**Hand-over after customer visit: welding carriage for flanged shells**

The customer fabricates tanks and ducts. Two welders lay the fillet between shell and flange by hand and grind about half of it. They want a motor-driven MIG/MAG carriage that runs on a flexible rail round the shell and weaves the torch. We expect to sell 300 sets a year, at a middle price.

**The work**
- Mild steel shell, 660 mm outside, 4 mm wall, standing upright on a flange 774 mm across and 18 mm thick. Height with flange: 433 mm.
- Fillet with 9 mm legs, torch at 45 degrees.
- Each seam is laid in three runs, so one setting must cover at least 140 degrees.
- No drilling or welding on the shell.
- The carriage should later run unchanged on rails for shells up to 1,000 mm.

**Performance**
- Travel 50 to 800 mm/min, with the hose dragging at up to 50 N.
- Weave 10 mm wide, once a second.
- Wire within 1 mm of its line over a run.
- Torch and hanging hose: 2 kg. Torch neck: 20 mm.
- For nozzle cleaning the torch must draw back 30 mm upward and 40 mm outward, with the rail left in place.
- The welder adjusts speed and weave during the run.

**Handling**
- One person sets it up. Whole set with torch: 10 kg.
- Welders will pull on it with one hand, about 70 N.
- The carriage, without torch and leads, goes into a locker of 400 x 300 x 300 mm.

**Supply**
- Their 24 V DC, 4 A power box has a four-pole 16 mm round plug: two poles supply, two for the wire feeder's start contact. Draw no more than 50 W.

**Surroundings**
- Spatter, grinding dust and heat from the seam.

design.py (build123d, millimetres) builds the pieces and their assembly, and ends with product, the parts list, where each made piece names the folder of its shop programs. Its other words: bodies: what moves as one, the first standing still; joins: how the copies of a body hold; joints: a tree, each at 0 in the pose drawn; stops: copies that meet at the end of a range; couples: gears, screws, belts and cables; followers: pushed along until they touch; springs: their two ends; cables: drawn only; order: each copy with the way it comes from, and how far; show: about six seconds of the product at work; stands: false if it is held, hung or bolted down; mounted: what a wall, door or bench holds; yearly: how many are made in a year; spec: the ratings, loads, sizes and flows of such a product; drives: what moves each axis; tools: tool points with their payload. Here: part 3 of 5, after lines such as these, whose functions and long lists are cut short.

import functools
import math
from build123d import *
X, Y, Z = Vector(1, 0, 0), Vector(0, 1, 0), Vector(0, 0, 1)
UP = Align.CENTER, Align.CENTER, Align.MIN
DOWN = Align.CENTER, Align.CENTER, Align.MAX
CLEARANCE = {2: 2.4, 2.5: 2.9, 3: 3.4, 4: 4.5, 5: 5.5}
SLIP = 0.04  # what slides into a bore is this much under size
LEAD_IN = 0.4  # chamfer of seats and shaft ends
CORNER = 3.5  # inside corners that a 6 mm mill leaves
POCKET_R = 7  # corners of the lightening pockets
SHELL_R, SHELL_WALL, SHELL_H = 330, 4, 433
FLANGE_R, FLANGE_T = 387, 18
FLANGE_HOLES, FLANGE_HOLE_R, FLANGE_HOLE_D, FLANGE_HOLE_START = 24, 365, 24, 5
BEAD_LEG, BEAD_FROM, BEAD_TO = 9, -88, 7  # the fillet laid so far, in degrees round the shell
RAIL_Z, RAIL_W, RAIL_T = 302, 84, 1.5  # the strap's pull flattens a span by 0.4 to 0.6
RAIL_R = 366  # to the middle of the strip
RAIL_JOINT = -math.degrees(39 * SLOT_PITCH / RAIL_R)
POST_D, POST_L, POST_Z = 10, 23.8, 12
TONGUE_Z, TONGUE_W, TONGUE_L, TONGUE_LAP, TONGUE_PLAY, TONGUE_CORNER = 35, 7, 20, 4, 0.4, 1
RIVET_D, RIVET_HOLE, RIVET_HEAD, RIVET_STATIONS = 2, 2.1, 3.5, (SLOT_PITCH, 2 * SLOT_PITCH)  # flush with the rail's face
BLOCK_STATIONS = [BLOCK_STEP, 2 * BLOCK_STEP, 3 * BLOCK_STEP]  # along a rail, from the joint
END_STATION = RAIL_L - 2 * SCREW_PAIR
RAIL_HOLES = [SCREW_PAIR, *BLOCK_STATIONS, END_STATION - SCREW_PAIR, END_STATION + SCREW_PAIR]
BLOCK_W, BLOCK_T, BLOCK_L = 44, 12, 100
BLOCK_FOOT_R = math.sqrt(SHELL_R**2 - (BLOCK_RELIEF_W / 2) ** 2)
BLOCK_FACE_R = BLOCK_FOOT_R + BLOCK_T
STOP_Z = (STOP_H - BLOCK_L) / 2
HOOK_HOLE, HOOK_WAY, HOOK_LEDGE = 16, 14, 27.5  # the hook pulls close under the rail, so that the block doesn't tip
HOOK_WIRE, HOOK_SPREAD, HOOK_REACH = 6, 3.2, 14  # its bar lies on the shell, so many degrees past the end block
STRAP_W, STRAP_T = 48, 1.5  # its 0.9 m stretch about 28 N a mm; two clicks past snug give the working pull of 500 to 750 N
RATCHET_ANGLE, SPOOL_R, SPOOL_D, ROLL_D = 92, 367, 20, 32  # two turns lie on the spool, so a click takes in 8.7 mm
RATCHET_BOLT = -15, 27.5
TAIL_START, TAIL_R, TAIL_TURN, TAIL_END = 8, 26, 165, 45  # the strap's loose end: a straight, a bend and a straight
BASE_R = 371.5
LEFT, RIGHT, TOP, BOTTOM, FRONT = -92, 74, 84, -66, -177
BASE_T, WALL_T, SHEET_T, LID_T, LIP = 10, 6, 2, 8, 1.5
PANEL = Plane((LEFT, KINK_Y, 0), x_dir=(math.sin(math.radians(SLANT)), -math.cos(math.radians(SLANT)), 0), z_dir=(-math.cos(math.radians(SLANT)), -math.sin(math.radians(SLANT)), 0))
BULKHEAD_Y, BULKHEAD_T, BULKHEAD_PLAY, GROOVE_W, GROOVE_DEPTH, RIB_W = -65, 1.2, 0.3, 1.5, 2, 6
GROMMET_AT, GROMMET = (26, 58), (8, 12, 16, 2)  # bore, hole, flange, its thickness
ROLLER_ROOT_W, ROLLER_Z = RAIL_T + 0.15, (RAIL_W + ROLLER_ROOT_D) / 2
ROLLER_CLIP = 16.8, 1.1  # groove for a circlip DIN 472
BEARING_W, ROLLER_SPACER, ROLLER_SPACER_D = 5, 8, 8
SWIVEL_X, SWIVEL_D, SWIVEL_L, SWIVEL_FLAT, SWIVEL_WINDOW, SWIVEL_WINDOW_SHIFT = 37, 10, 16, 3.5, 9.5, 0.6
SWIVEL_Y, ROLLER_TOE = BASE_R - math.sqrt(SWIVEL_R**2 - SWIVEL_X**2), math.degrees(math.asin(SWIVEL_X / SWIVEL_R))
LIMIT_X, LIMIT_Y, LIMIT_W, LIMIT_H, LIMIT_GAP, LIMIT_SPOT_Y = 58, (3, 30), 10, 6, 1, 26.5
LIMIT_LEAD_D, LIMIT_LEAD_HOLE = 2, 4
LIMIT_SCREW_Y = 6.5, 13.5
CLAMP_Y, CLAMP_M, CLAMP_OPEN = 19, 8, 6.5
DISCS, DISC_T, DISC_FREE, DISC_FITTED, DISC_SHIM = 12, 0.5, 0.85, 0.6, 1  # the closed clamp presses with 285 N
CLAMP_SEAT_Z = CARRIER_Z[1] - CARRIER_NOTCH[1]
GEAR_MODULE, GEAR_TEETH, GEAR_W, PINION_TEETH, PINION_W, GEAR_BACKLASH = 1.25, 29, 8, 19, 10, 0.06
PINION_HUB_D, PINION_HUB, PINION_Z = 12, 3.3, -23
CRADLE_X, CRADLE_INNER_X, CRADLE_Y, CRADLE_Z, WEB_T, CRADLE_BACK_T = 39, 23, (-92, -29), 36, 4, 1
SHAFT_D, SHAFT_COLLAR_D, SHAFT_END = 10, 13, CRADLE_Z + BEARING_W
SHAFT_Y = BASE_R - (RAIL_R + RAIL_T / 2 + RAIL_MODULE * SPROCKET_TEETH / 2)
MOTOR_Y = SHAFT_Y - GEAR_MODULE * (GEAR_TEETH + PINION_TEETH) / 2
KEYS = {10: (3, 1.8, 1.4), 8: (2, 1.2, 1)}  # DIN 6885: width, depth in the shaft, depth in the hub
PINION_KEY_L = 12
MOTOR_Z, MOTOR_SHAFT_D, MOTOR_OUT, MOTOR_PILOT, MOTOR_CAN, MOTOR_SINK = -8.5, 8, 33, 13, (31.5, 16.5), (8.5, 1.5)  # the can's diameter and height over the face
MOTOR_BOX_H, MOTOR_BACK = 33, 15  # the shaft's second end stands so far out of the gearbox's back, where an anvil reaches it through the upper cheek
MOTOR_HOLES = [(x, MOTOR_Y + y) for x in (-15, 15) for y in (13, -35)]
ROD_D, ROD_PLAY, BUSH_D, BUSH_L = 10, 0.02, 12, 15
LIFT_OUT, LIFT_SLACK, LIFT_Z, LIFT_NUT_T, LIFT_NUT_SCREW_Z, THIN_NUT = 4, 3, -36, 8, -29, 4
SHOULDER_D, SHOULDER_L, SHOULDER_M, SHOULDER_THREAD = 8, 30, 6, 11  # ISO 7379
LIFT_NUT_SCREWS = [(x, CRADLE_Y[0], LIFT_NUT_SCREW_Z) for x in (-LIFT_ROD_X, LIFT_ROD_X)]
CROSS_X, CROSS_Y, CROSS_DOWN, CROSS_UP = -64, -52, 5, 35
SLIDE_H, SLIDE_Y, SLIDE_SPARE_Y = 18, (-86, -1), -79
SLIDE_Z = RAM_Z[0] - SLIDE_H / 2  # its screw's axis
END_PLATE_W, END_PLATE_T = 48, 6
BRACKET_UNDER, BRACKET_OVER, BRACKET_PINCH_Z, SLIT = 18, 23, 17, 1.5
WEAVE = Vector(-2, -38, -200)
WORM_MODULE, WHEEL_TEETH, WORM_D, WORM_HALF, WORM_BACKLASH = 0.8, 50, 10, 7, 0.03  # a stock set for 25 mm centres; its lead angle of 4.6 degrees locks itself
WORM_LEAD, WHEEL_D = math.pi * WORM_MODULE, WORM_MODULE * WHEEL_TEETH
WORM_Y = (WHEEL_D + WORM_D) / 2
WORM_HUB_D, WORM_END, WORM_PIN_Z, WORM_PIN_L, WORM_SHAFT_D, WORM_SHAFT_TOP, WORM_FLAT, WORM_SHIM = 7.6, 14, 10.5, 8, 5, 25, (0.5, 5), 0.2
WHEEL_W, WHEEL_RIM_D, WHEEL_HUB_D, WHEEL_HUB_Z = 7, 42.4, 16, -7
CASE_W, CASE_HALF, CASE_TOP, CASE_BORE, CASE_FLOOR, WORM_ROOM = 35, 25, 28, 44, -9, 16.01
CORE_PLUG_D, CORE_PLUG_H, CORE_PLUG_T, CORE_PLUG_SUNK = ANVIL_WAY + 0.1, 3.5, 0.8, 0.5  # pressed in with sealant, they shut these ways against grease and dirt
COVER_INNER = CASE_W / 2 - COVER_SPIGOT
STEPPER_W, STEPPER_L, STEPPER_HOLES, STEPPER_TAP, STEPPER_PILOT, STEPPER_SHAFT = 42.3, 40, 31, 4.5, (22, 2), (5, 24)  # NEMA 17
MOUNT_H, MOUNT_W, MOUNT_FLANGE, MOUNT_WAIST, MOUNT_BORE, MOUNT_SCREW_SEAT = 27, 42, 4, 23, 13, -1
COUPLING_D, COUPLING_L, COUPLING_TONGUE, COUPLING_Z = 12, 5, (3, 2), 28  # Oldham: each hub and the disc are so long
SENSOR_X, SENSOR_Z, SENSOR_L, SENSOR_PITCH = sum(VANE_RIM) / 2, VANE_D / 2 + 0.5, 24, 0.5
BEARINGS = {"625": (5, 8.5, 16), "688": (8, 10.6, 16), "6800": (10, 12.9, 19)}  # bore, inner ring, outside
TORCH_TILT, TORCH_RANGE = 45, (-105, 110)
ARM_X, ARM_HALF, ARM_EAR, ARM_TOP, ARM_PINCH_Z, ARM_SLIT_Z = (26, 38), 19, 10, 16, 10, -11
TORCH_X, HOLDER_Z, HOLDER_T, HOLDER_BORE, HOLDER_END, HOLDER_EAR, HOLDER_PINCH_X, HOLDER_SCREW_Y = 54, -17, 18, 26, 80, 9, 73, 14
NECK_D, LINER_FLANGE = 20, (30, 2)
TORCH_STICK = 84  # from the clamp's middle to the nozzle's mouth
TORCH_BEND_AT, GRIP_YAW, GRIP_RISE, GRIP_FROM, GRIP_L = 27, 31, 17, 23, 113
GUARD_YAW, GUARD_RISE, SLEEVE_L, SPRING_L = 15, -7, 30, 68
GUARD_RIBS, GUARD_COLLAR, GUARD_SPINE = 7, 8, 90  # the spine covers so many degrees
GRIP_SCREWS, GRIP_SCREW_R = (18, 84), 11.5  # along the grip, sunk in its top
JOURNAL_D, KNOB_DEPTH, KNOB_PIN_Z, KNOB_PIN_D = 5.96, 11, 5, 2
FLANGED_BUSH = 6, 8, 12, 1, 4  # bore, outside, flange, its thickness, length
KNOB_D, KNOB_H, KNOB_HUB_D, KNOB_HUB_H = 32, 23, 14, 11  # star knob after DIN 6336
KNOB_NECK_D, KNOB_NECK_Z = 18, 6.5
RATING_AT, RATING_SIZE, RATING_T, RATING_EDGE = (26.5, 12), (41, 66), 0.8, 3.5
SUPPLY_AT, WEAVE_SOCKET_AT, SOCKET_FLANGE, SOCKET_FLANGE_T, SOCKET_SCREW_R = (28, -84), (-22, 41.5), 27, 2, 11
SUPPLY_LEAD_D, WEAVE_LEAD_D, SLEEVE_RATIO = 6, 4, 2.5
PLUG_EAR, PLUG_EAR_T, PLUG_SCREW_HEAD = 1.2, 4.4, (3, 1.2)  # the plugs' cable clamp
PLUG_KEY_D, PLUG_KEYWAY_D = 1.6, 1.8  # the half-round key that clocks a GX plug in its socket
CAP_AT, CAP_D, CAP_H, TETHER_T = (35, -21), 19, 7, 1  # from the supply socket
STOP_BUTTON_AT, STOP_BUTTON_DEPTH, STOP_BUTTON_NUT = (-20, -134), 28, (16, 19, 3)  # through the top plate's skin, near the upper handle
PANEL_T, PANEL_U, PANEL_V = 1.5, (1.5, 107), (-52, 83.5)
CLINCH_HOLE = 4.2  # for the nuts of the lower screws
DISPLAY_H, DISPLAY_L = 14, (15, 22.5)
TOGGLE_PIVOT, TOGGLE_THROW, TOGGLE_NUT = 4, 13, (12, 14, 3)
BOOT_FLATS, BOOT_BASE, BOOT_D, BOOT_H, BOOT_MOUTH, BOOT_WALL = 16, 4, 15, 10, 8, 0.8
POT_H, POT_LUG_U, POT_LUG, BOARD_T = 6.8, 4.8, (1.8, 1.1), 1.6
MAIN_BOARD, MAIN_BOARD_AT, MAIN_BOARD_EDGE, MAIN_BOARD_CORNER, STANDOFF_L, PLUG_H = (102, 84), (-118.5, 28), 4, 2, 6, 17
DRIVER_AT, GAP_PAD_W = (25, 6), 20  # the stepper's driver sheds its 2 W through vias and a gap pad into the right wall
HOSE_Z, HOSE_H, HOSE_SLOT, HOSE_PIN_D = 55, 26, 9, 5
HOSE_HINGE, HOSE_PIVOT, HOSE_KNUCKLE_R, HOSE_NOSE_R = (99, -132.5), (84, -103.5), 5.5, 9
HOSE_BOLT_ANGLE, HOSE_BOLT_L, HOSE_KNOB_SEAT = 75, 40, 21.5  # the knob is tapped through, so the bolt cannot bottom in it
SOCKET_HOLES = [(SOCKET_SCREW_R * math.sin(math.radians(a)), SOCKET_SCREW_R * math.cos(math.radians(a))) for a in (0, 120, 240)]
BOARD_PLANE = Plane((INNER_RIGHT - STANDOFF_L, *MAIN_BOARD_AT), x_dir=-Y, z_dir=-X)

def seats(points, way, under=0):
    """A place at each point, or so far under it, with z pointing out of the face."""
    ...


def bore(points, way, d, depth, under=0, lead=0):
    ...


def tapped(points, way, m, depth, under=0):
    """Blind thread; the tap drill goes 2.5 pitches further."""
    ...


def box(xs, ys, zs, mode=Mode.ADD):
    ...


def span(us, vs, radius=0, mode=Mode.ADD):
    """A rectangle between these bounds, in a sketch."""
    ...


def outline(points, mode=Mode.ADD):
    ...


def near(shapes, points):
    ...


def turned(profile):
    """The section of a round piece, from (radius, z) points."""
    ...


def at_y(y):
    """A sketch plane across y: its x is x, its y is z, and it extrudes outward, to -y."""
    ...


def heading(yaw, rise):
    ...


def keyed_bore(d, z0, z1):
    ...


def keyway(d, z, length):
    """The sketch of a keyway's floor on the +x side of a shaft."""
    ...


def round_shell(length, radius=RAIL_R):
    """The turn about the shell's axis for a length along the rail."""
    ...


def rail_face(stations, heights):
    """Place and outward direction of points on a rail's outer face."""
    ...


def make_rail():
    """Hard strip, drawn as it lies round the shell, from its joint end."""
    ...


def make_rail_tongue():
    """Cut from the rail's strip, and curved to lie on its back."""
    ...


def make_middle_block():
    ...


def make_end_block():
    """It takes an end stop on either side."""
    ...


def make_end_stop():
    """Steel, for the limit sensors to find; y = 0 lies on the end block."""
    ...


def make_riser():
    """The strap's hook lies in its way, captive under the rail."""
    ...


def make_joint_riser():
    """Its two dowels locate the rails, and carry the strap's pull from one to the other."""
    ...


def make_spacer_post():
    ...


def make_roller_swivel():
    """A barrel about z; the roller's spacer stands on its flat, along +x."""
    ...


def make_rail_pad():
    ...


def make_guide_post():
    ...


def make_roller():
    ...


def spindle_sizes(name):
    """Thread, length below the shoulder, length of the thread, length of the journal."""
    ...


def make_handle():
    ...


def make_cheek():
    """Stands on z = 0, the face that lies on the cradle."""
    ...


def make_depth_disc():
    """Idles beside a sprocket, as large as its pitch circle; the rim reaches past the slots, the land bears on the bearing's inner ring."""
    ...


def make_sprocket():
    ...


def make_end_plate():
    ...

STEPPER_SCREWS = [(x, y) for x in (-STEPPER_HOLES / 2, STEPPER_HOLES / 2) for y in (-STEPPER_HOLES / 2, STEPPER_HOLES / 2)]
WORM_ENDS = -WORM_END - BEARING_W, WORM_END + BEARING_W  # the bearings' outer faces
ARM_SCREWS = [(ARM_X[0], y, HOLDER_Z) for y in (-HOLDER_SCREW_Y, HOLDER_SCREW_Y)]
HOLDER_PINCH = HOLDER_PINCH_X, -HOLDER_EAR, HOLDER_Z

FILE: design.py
def make_torch_clamp():
    half = [(ARM_X[1], ARM_HALF), (TORCH_X + 7, ARM_HALF), (TORCH_X + HOLDER_BORE / 2 + 1, HOLDER_EAR), (HOLDER_END, HOLDER_EAR)]
    with BuildPart() as clamp:
        with BuildSketch(Plane.XY.offset(HOLDER_Z)) as plate:
            outline(half + [(x, -y) for x, y in half[::-1]])
            fillet(near(plate.vertices(), [half[1], (half[1][0], -ARM_HALF)]), POCKET_R)
            fillet(near(plate.vertices(), [half[2], (half[2][0], -HOLDER_EAR)]), CORNER)
        extrude(amount=HOLDER_T / 2, both=True)
        bore([(TORCH_X, 0, HOLDER_Z + HOLDER_T / 2)], Z, HOLDER_BORE, HOLDER_T, lead=LEAD_IN)
        box((TORCH_X, HOLDER_END), (-SLIT / 2, SLIT / 2), (HOLDER_Z - HOLDER_T, 0), Mode.SUBTRACT)
        bore([HOLDER_PINCH], -Y, 5, 2 * HOLDER_EAR)
        bore([HOLDER_PINCH], -Y, CLEARANCE[5], HOLDER_EAR)
        tapped(ARM_SCREWS, -X, 4, 9.2, under=ARM_X[1] - ARM_X[0])
    return clamp.part


def make_liner():
    """Slit bush that insulates the torch; z = 0 is under its flange."""
    with BuildPart() as liner:
        Cylinder((HOLDER_BORE - SLIP) / 2, HOLDER_T, align=DOWN)
        chamfer(liner.edges().sort_by(Axis.Z)[0], LEAD_IN)
        Cylinder(LINER_FLANGE[0] / 2, LINER_FLANGE[1], align=UP)
        bore([(0, 0, LINER_FLANGE[1])], Z, NECK_D, HOLDER_T + LINER_FLANGE[1], lead=LEAD_IN)
        box((0, HOLDER_BORE), (-SLIT / 2, SLIT / 2), (-HOLDER_T, LINER_FLANGE[1]), Mode.SUBTRACT)
    return liner.part


# ---------------------------------------------------------------- standard parts and bought units
def hexagon(flats, z0, z1, mode=Mode.ADD):
    add(Pos(0, 0, z0) * Solid.extrude(Face(Wire.make_polygon([heading(60 * k, 0) * (flats / math.sqrt(3)) for k in range(6)])), (0, 0, z1 - z0)), mode=mode)


def shank(m, length):
    c = 0.12 * m
    return [(0, -length), (m / 2 - c, -length), (m / 2, c - length)]


@functools.cache
def make_cap_screw(m, length):
    """ISO 4762"""
    r, key = {2: (1.9, 1.5), 3: (2.75, 2.5), 4: (3.5, 3), 5: (4.25, 4)}[m]
    with BuildPart() as screw:
        revolve(turned([*shank(m, length), (m / 2, 0), (r, 0), (r, 0.9 * m), (r - 0.1 * m, m), (0, m)]), Axis.Z)
        hexagon(key, 0.45 * m, m, Mode.SUBTRACT)
    return screw.part


@functools.cache
def make_button_screw(m, length):
    """ISO 7380"""
    r, high, key = {2.5: (2.35, 1.4, 1.5), 3: (2.85, 1.65, 2), 4: (3.8, 2.2, 2.5)}[m]
    with BuildPart() as screw:
        with BuildSketch(Plane.XZ):
            with BuildLine():
                Polyline((0.42 * r, high), (0, high), *shank(m, length), (m / 2, 0), (r, 0), (r, 0.15 * high))
                RadiusArc((r, 0.15 * high), (0.42 * r, high), -1.3 * r)
            make_face()
        revolve(axis=Axis.Z)
        hexagon(key, 0.4 * high, high, Mode.SUBTRACT)
    return screw.part


@functools.cache
def make_sunk_screw(m, length):
    """ISO 10642"""
    with BuildPart() as screw:
        revolve(turned([*shank(m, length), (m / 2, -0.62 * m), (1.12 * m, 0), (0, 0)]), Axis.Z)
        hexagon({4: 2.5, 5: 3}[m], -0.44 * m, 0, Mode.SUBTRACT)
    return screw.part


@functools.cache
def make_set_screw(m, length):
    """ISO 4026"""
    with BuildPart() as screw:
        revolve(turned([*shank(m, length), (m / 2, 0), (0, 0)]), Axis.Z)
        hexagon(m / 2, -0.39 * length, 0, Mode.SUBTRACT)
    return screw.part


@functools.cache
def make_pin(d, length):
    with BuildPart() as pin:
        Cylinder(d / 2, length, align=UP)
        chamfer(pin.edges().filter_by(GeomType.CIRCLE), min(0.1 * d, 0.5))
    return pin.part


@functools.cache
def make_ring(inside, outside, length, lead=0):
    with BuildPart() as ring:
        Cylinder(outside / 2, length, align=UP)
        if lead:
            chamfer(ring.edges().filter_by(GeomType.CIRCLE), lead)
        bore([(0, 0, length)], Z, inside, length)
    return ring.part


def make_tongue_rivet():
    """As set: it fills its hole, and the sunk head lies flush with z = 0."""
    r, head, tail, grip = RIVET_HOLE / 2, RIVET_HEAD / 2, 0.75 * RIVET_D, 2 * RAIL_T
    with BuildPart() as rivet:
        revolve(turned([(0, 0), (head, 0), (r, r - head), (r, -grip), (tail, -grip), (tail, -grip - RIVET_D / 2), (0, -grip - RIVET_D / 2)]), Axis.Z)
    return rivet.part

@functools.cache
def make_spring_pin(length):
    """ISO 8752, about its middle."""
    with BuildPart() as pin:
        Cylinder(KNOB_PIN_D / 2, length)
        chamfer(pin.edges().filter_by(GeomType.CIRCLE), 0.15)
        Cylinder(0.6, length, mode=Mode.SUBTRACT)
        box((0, KNOB_PIN_D), (-0.1, 0.1), (-length, length), Mode.SUBTRACT)
    return pin.part


def ball_track(name, grow):
    """The ring that the balls sweep, which holds a bearing's two rings together."""
    with Locations((0, 0, BEARING_W / 2)):
        Torus(BEARINGS[name][1] / 2 + 0.6, 1 + grow, mode=Mode.SUBTRACT if grow else Mode.ADD)


@functools.cache
def make_inner_ring(name):
    with BuildPart() as ring:
        add(make_ring(*BEARINGS[name][:2], BEARING_W))
        ball_track(name, 0.03)
    return ring.part


@functools.cache
def make_outer_ring(name):
    with BuildPart() as ring:
        add(make_ring(BEARINGS[name][1] + 0.1, BEARINGS[name][2], BEARING_W, 0.3))
        ball_track(name, 0)
    return ring.part


@functools.cache
def make_key(width, length):
    """DIN 6885 A, standing on the keyway's floor at x = 0, along z."""
    with BuildPart() as key:
        with BuildSketch(Plane.YZ):
            SlotOverall(length, width, rotation=90)
        extrude(amount=width)
    return key.part


def make_circlip():
    """DIN 471 for an 8 mm shaft"""
    with BuildPart() as clip:
        with BuildSketch():
            with Locations((0, 0.3)):
                Circle(5)
            span((-3.3, 3.3), (-6.4, -2), 0.8)
            Circle(3.8, mode=Mode.SUBTRACT)
            span((-0.9, 0.9), (-8, 0), mode=Mode.SUBTRACT)
        extrude(amount=0.8)
    return clip.part


def make_flanged_bush():
    d, outside, flange, t, length = FLANGED_BUSH
    with BuildPart() as bush:
        Cylinder(outside / 2, length - t, align=DOWN)
        chamfer(bush.edges().sort_by(Axis.Z)[0], 0.3)
        Cylinder(flange / 2, t, align=UP)
        bore([(0, 0, t)], Z, d + 0.02, length)
    return bush.part


def make_roller_circlip():
    """DIN 472 for a 16 mm bore"""
    with BuildPart() as clip:
        with BuildSketch():
            Circle(ROLLER_CLIP[0] / 2)
            with Locations((0, -0.4)):
                Circle(6.8, mode=Mode.SUBTRACT)
            span((-5.5, 5.5), (-9, -4.2))
            Circle(ROLLER_CLIP[0] / 2, mode=Mode.INTERSECT)
            span((-2.1, 2.1), (-9, 0), mode=Mode.SUBTRACT)
            with Locations((-3.8, -5.5), (3.8, -5.5)):
                Circle(0.85, mode=Mode.SUBTRACT)
        extrude(amount=1)
    return clip.part


def make_disc_spring():
    """DIN 2093 B 12.5, pressed to its fitted height, about its middle; the inner edge is on top."""
    h = DISC_FITTED / 2
    with BuildPart() as disc:
        revolve(turned([(6.25, -h), (6.25, DISC_T - h), (3.1, h), (3.1, h - DISC_T)]), Axis.Z)
    return disc.part


def make_low_head_screw():
    """DIN 7984 M5 x 20"""
    with BuildPart() as screw:
        revolve(turned([*shank(5, 20), (2.5, 0), (4.25, 0), (4.25, 3.1), (3.85, 3.5), (0, 3.5)]), Axis.Z)
        hexagon(3, 0.8, 3.5, Mode.SUBTRACT)
    return screw.part


def make_shoulder_screw():
    """ISO 7379; the shoulder seats on z = 0."""
    r, m = SHOULDER_D / 2, SHOULDER_M
    with BuildPart() as screw:
        revolve(turned([*shank(m, SHOULDER_THREAD), (m / 2, -2.6), (2.3, -2.6), (2.3, 0), (r, 0), (r, SHOULDER_L), (6.5, SHOULDER_L), (6.5, SHOULDER_L + 5), (6, SHOULDER_L + 5.5), (0, SHOULDER_L + 5.5)]), Axis.Z)
        hexagon(4, SHOULDER_L + 2.2, SHOULDER_L + 5.5, Mode.SUBTRACT)
    return screw.part


def make_grommet():
    """On a sheet that stands on z = 0."""
    (inside, hole, flange), t = (d / 2 for d in GROMMET[:3]), GROMMET[3]
    with BuildPart() as grommet:
        revolve(turned([(inside, -t), (flange, -t), (flange, 0), (hole, 0), (hole, BULKHEAD_T), (flange, BULKHEAD_T), (flange, BULKHEAD_T + t), (inside, BULKHEAD_T + t)]), Axis.Z)
        fillet(grommet.edges().filter_by(GeomType.CIRCLE).group_by(Axis.Z)[0] + grommet.edges().filter_by(GeomType.CIRCLE).group_by(Axis.Z)[-1], 0.8)
    return grommet.part


def make_lead_grommet():
    """Pushed into the base plate up to its flange, which stands on z = 0."""
    r, hole = LIMIT_LEAD_D / 2, LIMIT_LEAD_HOLE / 2
    with BuildPart() as grommet:
        revolve(turned([(r, -BASE_T), (hole - LEAD_IN, -BASE_T), (hole, LEAD_IN - BASE_T), (hole, 0), (hole + 1, 0), (hole + 1, 1), (r, 1)]), Axis.Z)
    return grommet.part


def make_core_plug():
    """A cup after DIN 443; its rim lies on z = 0."""
    with BuildPart() as plug:
        Cylinder(CORE_PLUG_D / 2, CORE_PLUG_H, align=DOWN)
        fillet(plug.edges().sort_by(Axis.Z)[0], 1.5 * CORE_PLUG_T)
        offset(amount=-CORE_PLUG_T, openings=plug.faces().sort_by(Axis.Z)[-1])
    return plug.part


def make_clinch_nut():
    """M3; the body stands on z = 0, the shank goes into the sheet."""
    with BuildPart() as nut:
        revolve(turned([(1.5, -0.9), (CLINCH_HOLE / 2, -0.9), (CLINCH_HOLE / 2, 0), (3.15, 0), (3.15, 1.5), (1.5, 1.5)]), Axis.Z)
    return nut.part


@functools.cache
def make_thumb_screw(length, collar):
    with BuildPart() as screw:
        with BuildSketch(Plane.XY.offset(collar)):
            Circle(8)
            with PolarLocations(8.1, 24):
                Circle(0.45, mode=Mode.SUBTRACT)
        extrude(amount=3.5)
        revolve(turned([*shank(4, length), (2, 0), (4, 0), (4, collar + 1), (0, collar + 1)]), Axis.Z)
        bore([(0, 0, collar + 3.5)], Z, 10, 0.6, lead=0.6)  # dished top
    return screw.part


@functools.cache
def make_star_knob(hole, depth=KNOB_DEPTH + 2, pinned=True):
    """After DIN 6336, with a steel bush; the hub's face lies on z = 0."""
    with BuildPart() as knob:
        with BuildSketch(Plane.XY.offset(KNOB_HUB_H)) as star:
            Circle(KNOB_D / 2)
            with PolarLocations(KNOB_D * 0.58, 7):
                Circle(KNOB_D * 0.15, mode=Mode.SUBTRACT)
            fillet(star.vertices(), 2)
        extrude(amount=KNOB_H - KNOB_HUB_H)
        revolve(turned([(0, KNOB_HUB_H), (12, KNOB_HUB_H), (16.2, KNOB_HUB_H + 3), (16.2, KNOB_H - 3.5), (13.5, KNOB_H - 1), (8, KNOB_H), (0, KNOB_H)]), Axis.Z, mode=Mode.INTERSECT)
        Cylinder(KNOB_HUB_D / 2, KNOB_NECK_Z, align=UP)
        with Locations((0, 0, KNOB_NECK_Z)):
            Cone(KNOB_NECK_D / 2, KNOB_NECK_D / 2 + 0.5, KNOB_HUB_H - KNOB_NECK_Z, align=UP)
        bore([(0, 0, 0)], -Z, hole, depth)
        if pinned:
            bore([(KNOB_HUB_D, 0, KNOB_PIN_Z)], X, KNOB_PIN_D, 2 * KNOB_HUB_D)
    return knob.part


def make_travel_gearbox():
    """Mounting face on z = 0, the shaft points to +z, the motor lies at -x."""
    with BuildPart() as gearbox:
        with BuildSketch():
            span((-40, 18), (-20, 20), 3)
        extrude(amount=-MOTOR_BOX_H)
        Cylinder(MOTOR_PILOT / 2 - 0.01, 1, align=UP)
        bore([(0, 0, 1)], Z, MOTOR_SHAFT_D + 0.1, MOTOR_BOX_H + 1)
        bore([(0, 0, -11.95)], Z, 14.1, 9.1)  # room of its worm wheel's hub
        bore([(y - MOTOR_Y, x, 0) for x, y in MOTOR_HOLES], Z, 4, 7)
    return gearbox.part


def make_travel_motor():
    """The motor's can, with the encoder's cap at its rear."""
    with BuildPart() as motor:
        with Locations(*seats([(-40, 0, -MOTOR_CAN[1])], -X)):
            Cylinder(MOTOR_CAN[0] / 2, 52, align=UP)
            Cylinder(14.5, 66, align=UP)
        chamfer(motor.faces().sort_by(Axis.X)[0].edges(), 1)
    return motor.part


MOTOR_KEY_Z = MOTOR_Z - PINION_Z - (PINION_W + PINION_HUB) / 2
MOTOR_CLIP_Z = MOTOR_Z - PINION_Z + 0.05


def make_travel_motor_shaft():
    r, g, back = MOTOR_SHAFT_D / 2, MOTOR_CLIP_Z - 0.05, -MOTOR_BOX_H - MOTOR_BACK
    with BuildPart() as shaft:
        revolve(turned([(0, back), (r - LEAD_IN, back), (r, back + LEAD_IN), (r, -21), (7, -21), (7, -12), (r, -12), (r, g), (3.8, g), (3.8, g + 0.9), (r, g + 0.9), (r, MOTOR_OUT - LEAD_IN), (r - LEAD_IN, MOTOR_OUT), (0, MOTOR_OUT)]), Axis.Z)
        extrude(keyway(MOTOR_SHAFT_D, MOTOR_KEY_Z, PINION_KEY_L), amount=KEYS[MOTOR_SHAFT_D][1], mode=Mode.SUBTRACT)
    return shaft.part


def worm_thread(r):
    """Half the thickness of the worm's thread at this radius."""
    return WORM_LEAD / 4 - (r - WORM_D / 2) * math.tan(math.radians(20))


def make_worm():
    """A hollow worm, whose hubs lie between the two bearings."""
    root, tip, out = (WORM_D / 2 + k * WORM_MODULE for k in (-1.2, 1, 1.2))
    section = turned([(r, side * (WORM_LEAD / 2 - worm_thread(r))) for r, side in ((root, -1), (out, -1), (out, 1), (root, 1))])
    turn = Solid.sweep(section.face(), Wire([Edge.make_helix(WORM_LEAD, WORM_LEAD, WORM_D / 2)]), is_frenet=True)
    with BuildPart() as worm:
        Cylinder(tip, 2 * WORM_HALF)
        for k in range(-4, 4):
            add(Pos(0, 0, k * WORM_LEAD) * turn, mode=Mode.SUBTRACT)
        Cylinder(WORM_HUB_D / 2, 2 * WORM_END)
        bore([(0, 0, WORM_END)], Z, WORM_SHAFT_D + 0.01, 2 * WORM_END)
        bore([(WORM_HUB_D / 2, 0, WORM_PIN_Z)], X, KNOB_PIN_D, WORM_HUB_D)
    return worm.part


def wheel_gap(z):
    """The gap that the worm's thread rolls out of the wheel, so far from its middle plane."""
    pitch, rise, flanks = WHEEL_D / 2, WORM_LEAD / (2 * math.pi), []
    deepest, shallowest = math.sqrt((WORM_D / 2 + 1.2 * WORM_MODULE) ** 2 - z**2), WORM_D / 2 - 1.5 * WORM_MODULE
    for side in (-1, 1):
        points = []
        for h in (deepest + (shallowest - deepest) * k / 4 for k in range(5)):  # from the worm's axis
            r = math.hypot(h, z)
            along = WORM_LEAD / 2 + rise * math.atan2(z, h) + side * (worm_thread(r) + WORM_BACKLASH / 2)
            contact = (WORM_Y - h - pitch) / (-rise * z / r**2 - side * math.tan(math.radians(20)) * h / r)
            points += [Vector(WORM_Y - h, y, z).rotate(Axis.Z, math.degrees((along - y) / pitch)) for y in ((contact,) if points else (0, contact))]
        flanks.append(points)
    (a, *left), (b, *right) = flanks
    lines = [Edge.make_line(*ends) for ends in ((a, b), (b, right[0]), (right[-1], left[-1]), (left[0], a))]
    return Wire([*lines[:2], Edge.make_spline(right), lines[2], Edge.make_spline(left[::-1]), lines[3]])


def make_worm_wheel():
    """Throated, so that the worm bears along a line; a tooth stands on +x."""
    gap = Solid.make_loft([wheel_gap((WHEEL_W / 2 + 0.1) * k / 2) for k in range(-2, 3)])
    with BuildPart() as wheel:
        Cylinder(WHEEL_RIM_D / 2, WHEEL_W)
        Torus(WORM_Y, WORM_D / 2 - WORM_MODULE, mode=Mode.SUBTRACT)
        with PolarLocations(0, WHEEL_TEETH):
            add(gap, mode=Mode.SUBTRACT)
        Cylinder(WHEEL_HUB_D / 2, -WHEEL_HUB_Z, align=DOWN)
        keyed_bore(SHAFT_D, WHEEL_HUB_Z, WHEEL_W / 2)
    return wheel.part


def make_coupling_hub():
    """z = 0 is the face toward the disc; the set screw comes from +x."""
    with BuildPart() as hub:
        Cylinder(COUPLING_D / 2, COUPLING_TONGUE[1] - 0.1, align=UP)
        Box(COUPLING_D, COUPLING_TONGUE[0], COUPLING_D, mode=Mode.INTERSECT)
        Cylinder(COUPLING_D / 2, COUPLING_L, align=DOWN)
        Cylinder(WORM_SHAFT_D / 2 + 0.005, COUPLING_D, mode=Mode.SUBTRACT)
        bore([(COUPLING_D / 2, 0, -COUPLING_L / 2)], X, 3, COUPLING_D / 2)
    return hub.part


def make_coupling_disc():
    with BuildPart() as disc:
        Cylinder(COUPLING_D / 2, COUPLING_L)
        for z, turn in ((-COUPLING_L / 2, 0), (COUPLING_L / 2, 90)):
            with Locations((0, 0, z)):
                Box(2 * COUPLING_D, COUPLING_TONGUE[0], 2 * COUPLING_TONGUE[1], rotation=(0, 0, turn), mode=Mode.SUBTRACT)
    return disc.part


STEPPER_INLET = Vector(0, -STEPPER_W / 2 - 9, 15)


def make_stepper():
    """Face on z = 0, the shaft points down; a junction cap takes the lead."""
    with BuildPart() as stepper:
        Box(STEPPER_W, STEPPER_W, STEPPER_L, align=UP)
        chamfer(stepper.edges().filter_by(Axis.Z), 4.5)
        for z in (8, STEPPER_L - 9.4):  # joints of the end bells
            with BuildSketch(Plane.XY.offset(z)):
                Rectangle(STEPPER_W + 1, STEPPER_W + 1)
                Rectangle(STEPPER_W - 0.8, STEPPER_W - 0.8, mode=Mode.SUBTRACT)
            extrude(amount=0.4, mode=Mode.SUBTRACT)
        box((-11, 11), (STEPPER_INLET.Y, -STEPPER_W / 2 + 1), (STEPPER_INLET.Z - 8, STEPPER_INLET.Z + 8))
        Cylinder(STEPPER_PILOT[0] / 2, STEPPER_PILOT[1], align=DOWN)
        bore([(0, 0, -STEPPER_PILOT[1])], -Z, STEPPER_SHAFT[0] + 0.1, STEPPER_L - 2)
        bore([(x, y, 0) for x, y in STEPPER_SCREWS], -Z, 3, STEPPER_TAP)
    return stepper.part


def make_stepper_shaft():
    """The flat faces +x."""
    d, out = STEPPER_SHAFT
    with BuildPart() as shaft:
        with Locations((0, 0, -out)):
            Cylinder(d / 2 - 0.005, out + STEPPER_L - 4.1, align=UP)
        chamfer(shaft.edges().sort_by(Axis.Z)[0], LEAD_IN)
        box((d / 2 - WORM_FLAT[0], d), (-d, d), (-out, 15 - out), Mode.SUBTRACT)
    return shaft.part


def make_limit_sensor():
    """Flat inductive switch, with y as on the carriage; it looks up from the marked spot."""
    with BuildPart() as sensor:
        box((-LIMIT_W / 2, LIMIT_W / 2), LIMIT_Y, (0, LIMIT_H))
        bore([(0, y, LIMIT_H) for y in LIMIT_SCREW_Y], Z, 3.2, LIMIT_H)
        bore([(0, LIMIT_SPOT_Y, LIMIT_H)], Z, 5, 0.1)
    return sensor.part


def make_home_sensor():
    """M5 barrel with its lock nut; z = 0 lies on the case."""
    with BuildPart() as sensor:
        with Locations((0, 0, SENSOR_Z - CASE_TOP)):
            Cylinder(2.5, SENSOR_L, align=UP)
        hexagon(7, 0, 2.5)
    return sensor.part


def make_clamping_lever():
    """Seat on z = 0, M5 stud down, the lever along +x."""
    with BuildPart() as lever:
        for x, z, w, h in [(0, 13, 9, 7), (14, 16, 7.5, 6), (30, 19, 9, 6), (43, 21, 10.5, 7)]:
            with BuildSketch(Plane((x, 0, z), x_dir=Y, z_dir=X)):
                Ellipse(w / 2, h / 2)
        loft()
        fillet(lever.edges().group_by(Axis.X)[-1], 1.5)
        revolve(turned([*shank(5, 16), (2.5, 0), (4.5, 0), (4.5, 4), (6.5, 4), (5.8, 18), (4.8, 19), (0, 19)]), Axis.Z)
    return lever.part


def make_eye_bolt():
    """DIN 444 M5: the eye about z, the shank along +x."""
    with BuildPart() as bolt:
        Cylinder(6, 6)
        with Locations(*seats([(0, 0, 0)], X)):
            Cylinder(2.5, HOSE_BOLT_L, align=UP)
        Cylinder((HOSE_PIN_D + 0.1) / 2, HOSE_SLOT, mode=Mode.SUBTRACT)
    return bolt.part


@functools.cache
def make_socket(thread):
    """Flanged GX socket; z = 0 lies on the wall."""
    with BuildPart() as socket:
        Cylinder(SOCKET_FLANGE / 2, SOCKET_FLANGE_T, align=UP)
        Cylinder(thread / 2, 11, align=UP)
        Cylinder(thread / 2 - 0.3, 8, align=DOWN)
        bore([(0, 0, 11)], Z, thread - 2.8, 9)
        with Locations((thread / 2 - 1.4, 0, 11)):
            Cylinder(PLUG_KEY_D / 2, 9, align=DOWN)
        bore([(x, y, SOCKET_FLANGE_T) for x, y in SOCKET_HOLES], Z, CLEARANCE[2], SOCKET_FLANGE_T)
        with Locations((0, 0, -8)):
            with PolarLocations(thread / 4, 4):
                Cylinder(0.8, 4, align=DOWN)  # solder cups
    return socket.part


@functools.cache
def make_plug(thread, length, facing):
    """GX cable plug with its knurled ring, as it sits on the socket; facing is the side, along y, of its clamp screws' heads."""
    r = thread / 2
    with BuildPart() as plug:
        with BuildSketch(Plane.XY.offset(5)):
            Circle(r + 1.7)
            with PolarLocations(r + 1.9, 20):
                Circle(0.55, mode=Mode.SUBTRACT)
        extrude(amount=7.5)
        bore([(0, 0, 5)], -Z, thread, 6)
        revolve(turned([(0, 3), (r - 1.5, 3), (r - 1.5, 12), (r - 0.3, 12), (r - 0.3, length - 9), (r - 2, length - 7), (r - 2.5, length), (0, length)]), Axis.Z)
        bore([(r - 1.4, 0, 3)], -Z, PLUG_KEYWAY_D, 8)
        box((-r - PLUG_EAR, r + PLUG_EAR), (-PLUG_EAR_T / 2, PLUG_EAR_T / 2), (length - 6, length - 1))  # the cable clamp's ears
        head, high = PLUG_SCREW_HEAD
        screws = [(side * (r + PLUG_EAR - head / 2 - 0.2), facing * PLUG_EAR_T / 2, length - 3.5) for side in (-1, 1)]
        with Locations(*seats(screws, Y * facing)):
            Cylinder(head / 2, high, align=UP)
        with Locations(*seats(screws, Y * facing, -high)):
            Box(head, 0.5, high, mode=Mode.SUBTRACT)
    return plug.part


@functools.cache
def make_plug_sleeve(cable_d):
    """Rubber guard against kinks, on the plug's tail."""
    with BuildPart() as sleeve:
        Cone(cable_d / 2 + 1.3, cable_d / 2 + 0.9, SLEEVE_RATIO * cable_d, align=UP)
        Cylinder(cable_d / 2, SLEEVE_RATIO * cable_d, align=UP, mode=Mode.SUBTRACT)
    return sleeve.part


def make_dust_cap():
    """Rubber cap on a tether, whose eye lies under the supply socket's flange."""
    way = Vector(*CAP_AT).normalized()
    with BuildPart() as cap:
        with BuildSketch():
            Circle(SOCKET_FLANGE / 2 + 0.5)
            with Locations(Vector(*CAP_AT) / 2 + way * 7):
                Rectangle(Vector(*CAP_AT).length + 14, 3, rotation=math.degrees(math.atan2(way.Y, way.X)))
            with Locations(CAP_AT):
                Circle(CAP_D / 2 + 0.7)
            Circle(8, mode=Mode.SUBTRACT)
            with Locations(*SOCKET_HOLES):
                Circle(CLEARANCE[2] / 2, mode=Mode.SUBTRACT)
        extrude(amount=TETHER_T)
        with Locations(CAP_AT):
            Cylinder(CAP_D / 2, CAP_H, align=UP)
        bore([(*CAP_AT, CAP_H)], Z, 15.6, CAP_H - 1.5)
    return cap.part


def make_stop_button():
    """Latching, with its head out; z = 0 lies on the top plate."""
    r, end = STOP_BUTTON_NUT[0] / 2, -STOP_BUTTON_DEPTH
    with BuildPart() as button:
        revolve(turned([(0, end), (r - 0.3, end), (r - 0.3, -11), (r, -11), (r, 0), (10, 0), (10, 3), (7, 3), (7, 9), (15, 11), (15, 16), (11, 20), (0, 20)]), Axis.Z)
    return button.part


def make_standoff():
    with BuildPart() as standoff:
        hexagon(5.5, 0, STANDOFF_L)
        Cylinder(1.5, 6, align=DOWN)
        bore([(0, 0, STANDOFF_L)], Z, 3, 5)
    return standoff.part


def make_gap_pad():
    """Squeezed between the wall and the main board, whose underside is z = 0."""
    with BuildPart() as pad:
        Box(GAP_PAD_W, GAP_PAD_W, STANDOFF_L, align=DOWN)
    return pad.part


@functools.cache
def make_nut(thread, flats, high):
    with BuildPart() as nut:
        hexagon(flats, 0, high)
        bore([(0, 0, high)], Z, thread, high)
    return nut.part


def make_toggle_case():
    with BuildPart() as case:
        Box(14, 24, 16, align=DOWN)
        Cylinder(6, 7, align=UP)
        with Locations((0, 0, TOGGLE_PIVOT)):
            Sphere(3.55, mode=Mode.SUBTRACT)
        bore([(0, 0, 7)], Z, 6.4, 3)
        with Locations((0, 0, -16)):
            with GridLocations(7, 8, 2, 3):
                Box(3, 0.8, 6, align=DOWN)
    return case.part


def make_toggle_boot():
    bush, flats, high = TOGGLE_NUT
    foot, top = (BOOT_D / 2, BOOT_BASE), (BOOT_MOUTH / 2 + BOOT_WALL, BOOT_H)
    with BuildPart() as boot:
        with BuildSketch(Plane.XZ):
            with BuildLine():
                Polyline(top, (0, BOOT_H), (0, BOOT_BASE), foot)
                TangentArc(foot, top, tangent=(0, 1))
            make_face()
        revolve(axis=Axis.Z)
        hexagon(BOOT_FLATS, 0, BOOT_BASE)
        hexagon(flats, 0, high, Mode.SUBTRACT)
        bore([(0, 0, 0)], -Z, bush, BOOT_H / 2)
        bore([(0, 0, 0)], -Z, BOOT_MOUTH, BOOT_H)
    return boot.part


def make_toggle_lever():
    """About its pivot."""
    with BuildPart() as lever:
        Sphere(3.5)
        Cone(1.7, 2.3, 18, align=UP)
        fillet(lever.edges().sort_by(Axis.Z)[-1], 1.8)
    return lever.part


def make_pot():
    """9 mm potentiometer; z = 0 lies behind the panel."""
    with BuildPart() as pot:
        Box(11, 9.8, POT_H, align=DOWN)
        Cylinder(3.5, 4.5, align=UP)
        bore([(0, 0, 4.5)], Z, 5.1, 9)
    return pot.part


def make_pot_shaft():
    with BuildPart() as shaft:
        revolve(turned([(0, -4.4), (2.5, -4.4), (2.5, 4.6), (3, 4.6), (3, 13), (0, 13)]), Axis.Z)
        box((1.5, 3), (-3, 3), (6, 13), Mode.SUBTRACT)
    return shaft.part


def make_control_knob():
    with BuildPart() as knob:
        with BuildSketch(Plane.XY.offset(2.2)):
            Circle(5.9)
            with PolarLocations(6.3, 12):
                Circle(0.7, mode=Mode.SUBTRACT)
        extrude(amount=13)
        with Locations((0, 0, 15.2)):
            Cone(5.5, 4.9, 0.8, align=UP)
        bore([(0, 0, 2.2)], -Z, 10.6, 2.6)
        with BuildSketch():
            Circle(3)
        extrude(amount=6, mode=Mode.SUBTRACT)
        with BuildSketch():
            Circle(3)
            span((1.5, 3), (-3, 3), mode=Mode.SUBTRACT)
        extrude(amount=13, mode=Mode.SUBTRACT)
        box((1, 4.5), (-0.4, 0.4), (15.7, 16), Mode.SUBTRACT)  # pointer
    return knob.part


@functools.cache
def make_display(length):
    with BuildPart() as display:
        Box(DISPLAY_H, length, POT_H + PANEL_T, align=UP)
    return display.part


# The torch is built about the middle of its clamp, square to the carriage.
TORCH_AXIS = heading(0, TORCH_TILT)
GRIP_WAY, GUARD_WAY = heading(GRIP_YAW, GRIP_RISE), heading(GUARD_YAW, GUARD_RISE)
GRIP_START = TORCH_AXIS * TORCH_BEND_AT + GRIP_WAY * GRIP_FROM
GRIP_END = GRIP_START + GRIP_WAY * GRIP_L
GUARD_START = GRIP_END + GRIP_WAY * 15
HOSE_START = GUARD_START + GUARD_WAY * (SLEEVE_L + SPRING_L + 4)


def along(start, way, profile):
    """A round body on the line from start along way."""
    return Plane(start, z_dir=way) * Solid.revolve(turned(profile).face(), 360, Axis.Z)


def make_torch_nozzle():
    r, mouth = NECK_D / 2 - 0.02, -TORCH_STICK
    with BuildPart() as nozzle:
        add(along((0, 0, 0), TORCH_AXIS, [(0, mouth - 4), (0.6, mouth - 4), (0.6, mouth + 2), (3, mouth + 3), (3, mouth + 20), (6, mouth + 20), (6, mouth), (7.2, mouth), (r, mouth + 20), (r, -22), (0, -22)]))
    return nozzle.part


def make_torch_neck():
    with BuildPart() as neck:
        with BuildLine():
            path = FilletPolyline(TORCH_AXIS * 12, TORCH_AXIS * TORCH_BEND_AT, GRIP_START, radius=35)
        with BuildSketch(Plane(TORCH_AXIS * 12, z_dir=TORCH_AXIS)):
            Circle(7.5)
        sweep(path=path)
        add(along((0, 0, 0), TORCH_AXIS, [(0, -22), (NECK_D / 2 - 0.02, -22), (NECK_D / 2 - 0.02, 13), (0, 13)]))
    return neck.part


def make_torch_grip():
    """Its two shells are screwed together."""
    screws = [(0, GRIP_SCREW_R, z) for z in GRIP_SCREWS]
    with BuildPart() as grip:
        with BuildSketch(Plane.XZ):
            with BuildLine():
                side = Spline((10.5, 0), (13.5, 6), (14, 16), (12.8, 32), (13.5, 65), (15, 100), (16.2, GRIP_L))
                Polyline(side @ 1, (0, GRIP_L), (0, 0), side @ 0)
            make_face()
        revolve(axis=Axis.Z)
        bore(screws, Y, 5, 6, under=-6)
        with Locations(*seats(screws, Y)):
            Cylinder(2, 1.5, align=UP)
        bore(screws, Y, 1.8, 1, under=-1.5)
        add(Plane(GRIP_START, x_dir=Z.cross(GRIP_WAY), z_dir=GRIP_WAY) * grip.part, mode=Mode.REPLACE)
    return grip.part


def make_torch_ring():
    with BuildPart() as ring:
        add(along(GRIP_END, GRIP_WAY, [(0, 0), (17, 0), (17.5, 1), (17.5, 5), (16, 6), (16, 8), (16.8, 8.5), (16.8, 10), (14.5, 12), (0, 12)]))
        with Locations(GUARD_START):
            Sphere(13.4)  # ball joint of the hose
        add(along(GUARD_START, GUARD_WAY, [(0, 0), (10, 0), (10, SLEEVE_L), (6.5, SLEEVE_L + SPRING_L + 4), (0, SLEEVE_L + SPRING_L + 4)]))
    return ring.part


def make_torch_guard():
    """Bright sleeve, ribs on a spine, and end collar; they keep the hose from kinking."""
    core = lambda z: 10 - 3.5 * (z - SLEEVE_L) / (SPRING_L + 4)
    end = SLEEVE_L + SPRING_L
    collar = end - GUARD_COLLAR
    with BuildPart() as guard:
        revolve(turned([(10, 9), (13.6, 9), (12.6, SLEEVE_L), (10, SLEEVE_L)]), Axis.Z)
        for z in (SLEEVE_L + k * (collar - SLEEVE_L) / (GUARD_RIBS + 1) for k in range(1, GUARD_RIBS + 1)):
            with Locations((0, 0, z)):
                Torus(core(z) + 1.3, 1.25)
        revolve(turned([(core(collar) + 0.05, collar), (core(collar) + 2.6, collar), (core(end) + 3, end), (core(end) + 0.05, end)]), Axis.Z)
        revolve(turned([(core(z) + t, z) for t, z in ((0.2, SLEEVE_L - 1), (2, SLEEVE_L - 1), (2, collar + 1), (0.2, collar + 1))]), Axis.Z, GUARD_SPINE)
        add(Plane(GUARD_START, x_dir=GUARD_WAY.cross(Z), z_dir=GUARD_WAY) * guard.part.rotate(Axis.Z, -GUARD_SPINE / 2), mode=Mode.REPLACE)
    return guard.part


def make_workpiece():
    with BuildPart() as work:
        Cylinder(FLANGE_R, FLANGE_T, align=UP)
        Cylinder(SHELL_R, SHELL_H, align=UP)
        bore([(0, 0, SHELL_H)], Z, 2 * (SHELL_R - SHELL_WALL), SHELL_H)
        with PolarLocations(FLANGE_HOLE_R, FLANGE_HOLES, FLANGE_HOLE_START):
            Cylinder(FLANGE_HOLE_D / 2, FLANGE_T, align=UP, mode=Mode.SUBTRACT)
        with BuildSketch(Plane.XZ.rotated((0, 0, BEAD_FROM - 90))):
            outline([(SHELL_R - 1, FLANGE_T - 1), (SHELL_R + BEAD_LEG + 1, FLANGE_T - 1), (SHELL_R - 1, FLANGE_T + BEAD_LEG + 1)])
        revolve(axis=Axis.Z, revolution_arc=BEAD_TO - BEAD_FROM)
    return work.part


HOOK_BAR = heading(HOOK_REACH, 0) * (SHELL_R + STRAP_T + HOOK_WIRE / 2)


def make_hook():
    """Double J hook of one wire, in the end block's frame."""
    r = HOOK_WIRE / 2
    tip, over = math.sqrt((HOOK_HOLE / 2 - r) ** 2 - HOOK_SPREAD**2), -HOOK_LEDGE - r - 1.2
    half = [(tip, -BLOCK_T - 3, HOOK_SPREAD), (tip, over, HOOK_SPREAD), (26, over, HOOK_SPREAD), (67, -23, HOOK_SPREAD), (HOOK_BAR.X, HOOK_BAR.Y + BLOCK_FOOT_R, STRAP_W / 2 + 11)]
    with BuildPart() as hook:
        with BuildLine():
            path = FilletPolyline(*half, *[(x, y, -z) for x, y, z in half[::-1]], radius=r + 1)
        with BuildSketch(Plane(half[0], z_dir=-Y)):
            Circle(r)
        sweep(path=path)
    return hook.part


END_ANGLE = math.degrees(END_STATION / RAIL_R)


def make_strap():
    """Webbing from hook to hook round the back of the shell, in the frame of the rails' joint."""
    bar, first = HOOK_BAR.rotate(Axis.Z, END_ANGLE), END_ANGLE + HOOK_REACH
    eye = bar + heading(first, 0) * (HOOK_WIRE / 2 + STRAP_T), heading(first + 5, 0) * (SHELL_R + STRAP_T)  # the sewn eye runs out on the shell
    with BuildPart() as strap:
        with BuildSketch() as path:
            Circle(SHELL_R + STRAP_T)
            outline([(0, 0), *[tuple(heading(a, 0) * 3 * SHELL_R)[:2] for a in (first, 150, 180)]], Mode.INTERSECT)
            with Locations(bar):
                Circle(HOOK_WIRE / 2 + STRAP_T)
            outline([(0, 0), *[(p.X, p.Y) for p in eye]])
            with Locations(bar):
                Circle(HOOK_WIRE / 2 + 0.02, mode=Mode.SUBTRACT)
            Circle(SHELL_R, mode=Mode.SUBTRACT)
            add(mirror(path.sketch_local, Plane.YZ, mode=Mode.PRIVATE))
        extrude(amount=STRAP_W / 2, both=True)
    return strap.part


def make_ratchet():
    """About its spool."""
    sole, inner = SPOOL_R - SHELL_R - STRAP_T, STRAP_W / 2 + 0.5
    with BuildPart() as ratchet:
        for z in (inner, -inner - 2.5):
            with BuildSketch(Plane.XY.offset(z)) as cheek:
                outline([(-24, sole), (100, sole), (100, sole - 16), (16, -18), (-24, -8)])
                fillet(cheek.vertices().group_by(Axis.Y)[0], 14)
            extrude(amount=2.5)
        for z in (inner + 2.5, -inner - 5):
            with BuildSketch(Plane.XY.offset(z)):
                Circle(20)
                with PolarLocations(21, 11):
                    Rectangle(6, 6, rotation=25, mode=Mode.SUBTRACT)
                outline([(0, -8), (150, 20), (150, 34), (0, 8)])
            extrude(amount=2.5)
        box((-24, 100), (sole - 1.5, sole), (-inner, inner))
        Cylinder(SPOOL_D / 2, 2 * inner + 12)
        with Locations((143, 26)):
            Cylinder(5, 2 * inner + 6)
        with Locations(RATCHET_BOLT):
            Cylinder(3, 2 * inner + 6)
            for z in (inner + 2.5, -inner - 6.5):
                hexagon(10, z, z + 4)
    return ratchet.part


def make_strap_roll():
    """The turns on the spool, the taut run from the shell up to them, and the loose end."""
    r, lying = (ROLL_D - STRAP_T) / 2 - 0.1, SHELL_R + 1.5 * STRAP_T
    landing = Vector(0, SPOOL_R) + heading(-math.degrees(math.acos(lying / (SPOOL_R - r))), 0) * lying
    with BuildLine() as run:
        Line(landing, (0, r))
    with BuildLine() as tail:
        Line((0, r), (-TAIL_START, r))
        bend = JernArc((-TAIL_START, r), (-1, 0), TAIL_R, TAIL_TURN)
        Line(bend @ 1, bend @ 1 + (bend % 1) * TAIL_END)
    with BuildPart() as roll:
        Cylinder(ROLL_D / 2, STRAP_W)
        for path in (run.wire(), tail.wire()):
            with BuildSketch(Plane(path @ 0, x_dir=Z, z_dir=path % 0)):
                Rectangle(STRAP_W, STRAP_T)
            sweep(path=path)
        Cylinder(SPOOL_D / 2, STRAP_W, mode=Mode.SUBTRACT)
    return roll.part


# ---------------------------------------------------------------- places
CARRIAGE = Pos(0, -BASE_R, RAIL_Z)

CASE = CARRIAGE * Pos(WEAVE)
HOLDER = CARRIAGE * Pos(0, WEAVE.Y, WEAVE.Z) * Rot(90 - TORCH_TILT, 0, 0)
TORCH = Pos((HOLDER * Pos(TORCH_X, 0, HOLDER_Z)).position)
FACIA = CARRIAGE * PANEL.location
RAILS = [Pos(0, 0, RAIL_Z) * Rot(0, 0, RAIL_JOINT) * Rot(0, flip, 0) for flip in (0, 180)]
FOOT = Pos(0, -BLOCK_FOOT_R, 0)
MIDDLE_BLOCKS = [rail * round_shell(s) * FOOT for rail in RAILS for s in BLOCK_STATIONS]
END_BLOCKS = [RAILS[0] * round_shell(s) * FOOT for s in (END_STATION, -END_STATION, 0)]
HOOKS = [rail * round_shell(END_STATION) * FOOT for rail in RAILS]
TONGUES = [rail * Pos(0, 0, z) for rail in RAILS for z in (-TONGUE_Z, TONGUE_Z)]
RIVETS = [tongue * seats([mouth], way)[0] for tongue in TONGUES for mouth, way in rail_face(RIVET_STATIONS, [0])]
END_STOPS = [Pos(0, 0, STOP_Z) * rail * round_shell(RAIL_HOLES[-1]) * Pos(0, -BLOCK_FACE_R, 0) for rail in RAILS]
POSTS, RAIL_SCREWS = ([rail * round_shell(s) * seats([(0, -r, z)], -Y)[0] for rail in RAILS for s in stations for z in (-POST_Z, POST_Z)]
                      for r, stations in ((BLOCK_FACE_R, BLOCK_STATIONS), (RAIL_R + RAIL_T / 2, RAIL_HOLES)))
RATCHET = Pos(0, 0, RAIL_Z) * Rot(0, 0, RATCHET_ANGLE) * Pos(0, -SPOOL_R, 0)


def placed(points, way, under=0, frame=CARRIAGE):
    return [frame * seat for seat in seats(points, way, under)]


def stood(point, way, x_dir=X, frame=CARRIAGE):
    return frame * Plane(point, x_dir=x_dir, z_dir=way).location


# the two lower rollers on the roller bar, the two upper ones on the carrier
SWIVELS = [stood((side * SWIVEL_X, SWIVEL_Y, z), Z, heading(side * ROLLER_TOE, 0)) for z in (-ROLLER_Z, ROLLER_Z) for side in (-1, 1)]
ROLLERS = [stood((SWIVEL_FLAT, 0, 0), X, Y, swivel) for swivel in SWIVELS]
CLAMP = CARRIAGE * Pos(0, CLAMP_Y, TOP)
CLAMP_SEAT = CARRIAGE * Pos(0, CLAMP_Y, CLAMP_SEAT_Z)
# lead screws: the outer face of the wall that each passes, and that wall's thickness
KNOB_WALLS = {
    "cross": (stood((CROSS_X, CROSS_Y, TOP), Z), LID_T),
    "lift": (stood((0, FRONT, LIFT_Z), -Y), WALL_T),
    "height": (stood((CROSS_X, SLIDE_Y[0] - END_PLATE_T, SLIDE_Z), -Y), END_PLATE_T),
}
SHOULDERS = {name: wall * Pos(0, 0, -thick - FLANGED_BUSH[3]) for name, (wall, thick) in KNOB_WALLS.items()}
KNOBS = [SHOULDERS[name] * Pos(0, 0, spindle_sizes(name)[3] - KNOB_DEPTH) for name in KNOB_WALLS] + [CLAMP]
DRIVE = CARRIAGE * Pos(0, SHAFT_Y, 0)
MOTOR = stood((0, MOTOR_Y, MOTOR_Z), -Z, Y)
MOTOR_SHAFT = stood((0, MOTOR_Y, MOTOR_Z), -Z)
BULKHEAD = CARRIAGE * at_y(BULKHEAD_Y + BULKHEAD_T / 2).location
MESH_SPRINGS = placed(LIFT_NUT_SCREWS, -Y, -CRADLE_BACK_T)
DRIVE_BEARINGS = [DRIVE * Pos(0, 0, z) for z in (CRADLE_Z, -CRADLE_Z - BEARING_W)]
PINION_BEARING = CARRIAGE * Pos(0, MOTOR_Y, -CRADLE_Z - BEARING_W)
WHEEL = stood((0, 0, 0), X, Y, CASE)
WORM = CASE * Pos(0, WORM_Y, 0) * Rot(0, 0, -90)
MOUNT = CASE * Pos(0, WORM_Y, CASE_TOP)
STEPPER = MOUNT * Pos(0, 0, MOUNT_H)
COUPLING_HUBS = [WORM * Pos(0, 0, COUPLING_Z) * turn * Pos(0, 0, -COUPLING_L / 2) for turn in (Rot(), Rot(0, 0, 90) * Rot(180, 0, 0))]
WORM_BEARINGS = [WORM * Pos(0, 0, z) for z in (WORM_ENDS[0], WORM_END)]
WEAVE_BEARINGS = [WHEEL * Pos(0, 0, z) for z in (CASE_FLOOR - BEARING_W, COVER_INNER)]
END_PLATES = [stood((CROSS_X, SLIDE_Y[0], SLIDE_Z), -Y), stood((CROSS_X, SLIDE_Y[1], SLIDE_Z), Y, -X)]
SUPPLY = CARRIAGE * Pos(*SUPPLY_AT, TOP + TETHER_T)
WEAVE_SOCKET = stood((WEAVE_SOCKET_AT[0], FRONT, WEAVE_SOCKET_AT[1]), -Y)
RATING = stood((RATING_AT[0], FRONT, RATING_AT[1]), -Y)
BOARD = CARRIAGE * BOARD_PLANE.location
HOSE_BOLT = CARRIAGE * Pos(*HOSE_PIVOT, HOSE_Z) * Rot(0, 0, HOSE_BOLT_ANGLE)
HOSE_KNOB = stood((HOSE_KNOB_SEAT, 0, 0), X, Y, HOSE_BOLT)
TOGGLE_SET = TOGGLE_THROW, -TOGGLE_THROW, TOGGLE_THROW  # power on, direction, arc on
SUPPLY_PLUG_L, WEAVE_PLUG_L = 30, 36

if __name__ == "__main__":
    rail, post, roller, sprocket, cheek, handle, end_plate = make_rail(), make_spacer_post(), make_roller(), make_sprocket(), make_cheek(), make_handle(), make_end_plate()
    middle_block, end_block, hook, guide_post, flanged_bush, roller_screw = make_middle_block(), make_end_block(), make_hook(), make_guide_post(), make_flanged_bush(), make_low_head_screw()
    riser, roller_circlip, disc_spring, shoulder_screw, clinch_nut = make_riser(), make_roller_circlip(), make_disc_spring(), make_shoulder_screw(), make_clinch_nut()
    end_stop, swivel, pad, limit_sensor, depth_disc, coupling_hub = make_end_stop(), make_roller_swivel(), make_rail_pad(), make_limit_sensor(), make_depth_disc(), make_coupling_hub()
    standoff, toggle_case, toggle_lever, pot, pot_shaft, control_knob = make_standoff(), make_toggle_case(), make_toggle_lever(), make_pot(), make_pot_shaft(), make_control_knob()
    rod_bush, lead_grommet, tongue, rivet, toggle_boot = make_ring(ROD_D + 0.02, BUSH_D, BUSH_L, 0.3), make_lead_grommet(), make_rail_tongue(), make_tongue_rivet(), make_toggle_boot()
    assembly = Compound(children=[
        Location() * make_workpiece(),  # Workpiece-1
        *[place * rail for place in RAILS],  # Rail
        *[place * tongue for place in TONGUES],  # Rail tongue
        *[place * rivet for place in RIVETS],  # Tongue rivet
        *[place * middle_block for place in MIDDLE_BLOCKS],  # Middle block
        *[place * end_block for place in END_BLOCKS],  # End block
        *[place * riser for place in END_BLOCKS[:2]],  # Riser
        END_BLOCKS[2] * make_joint_riser(),  # Joint riser-1
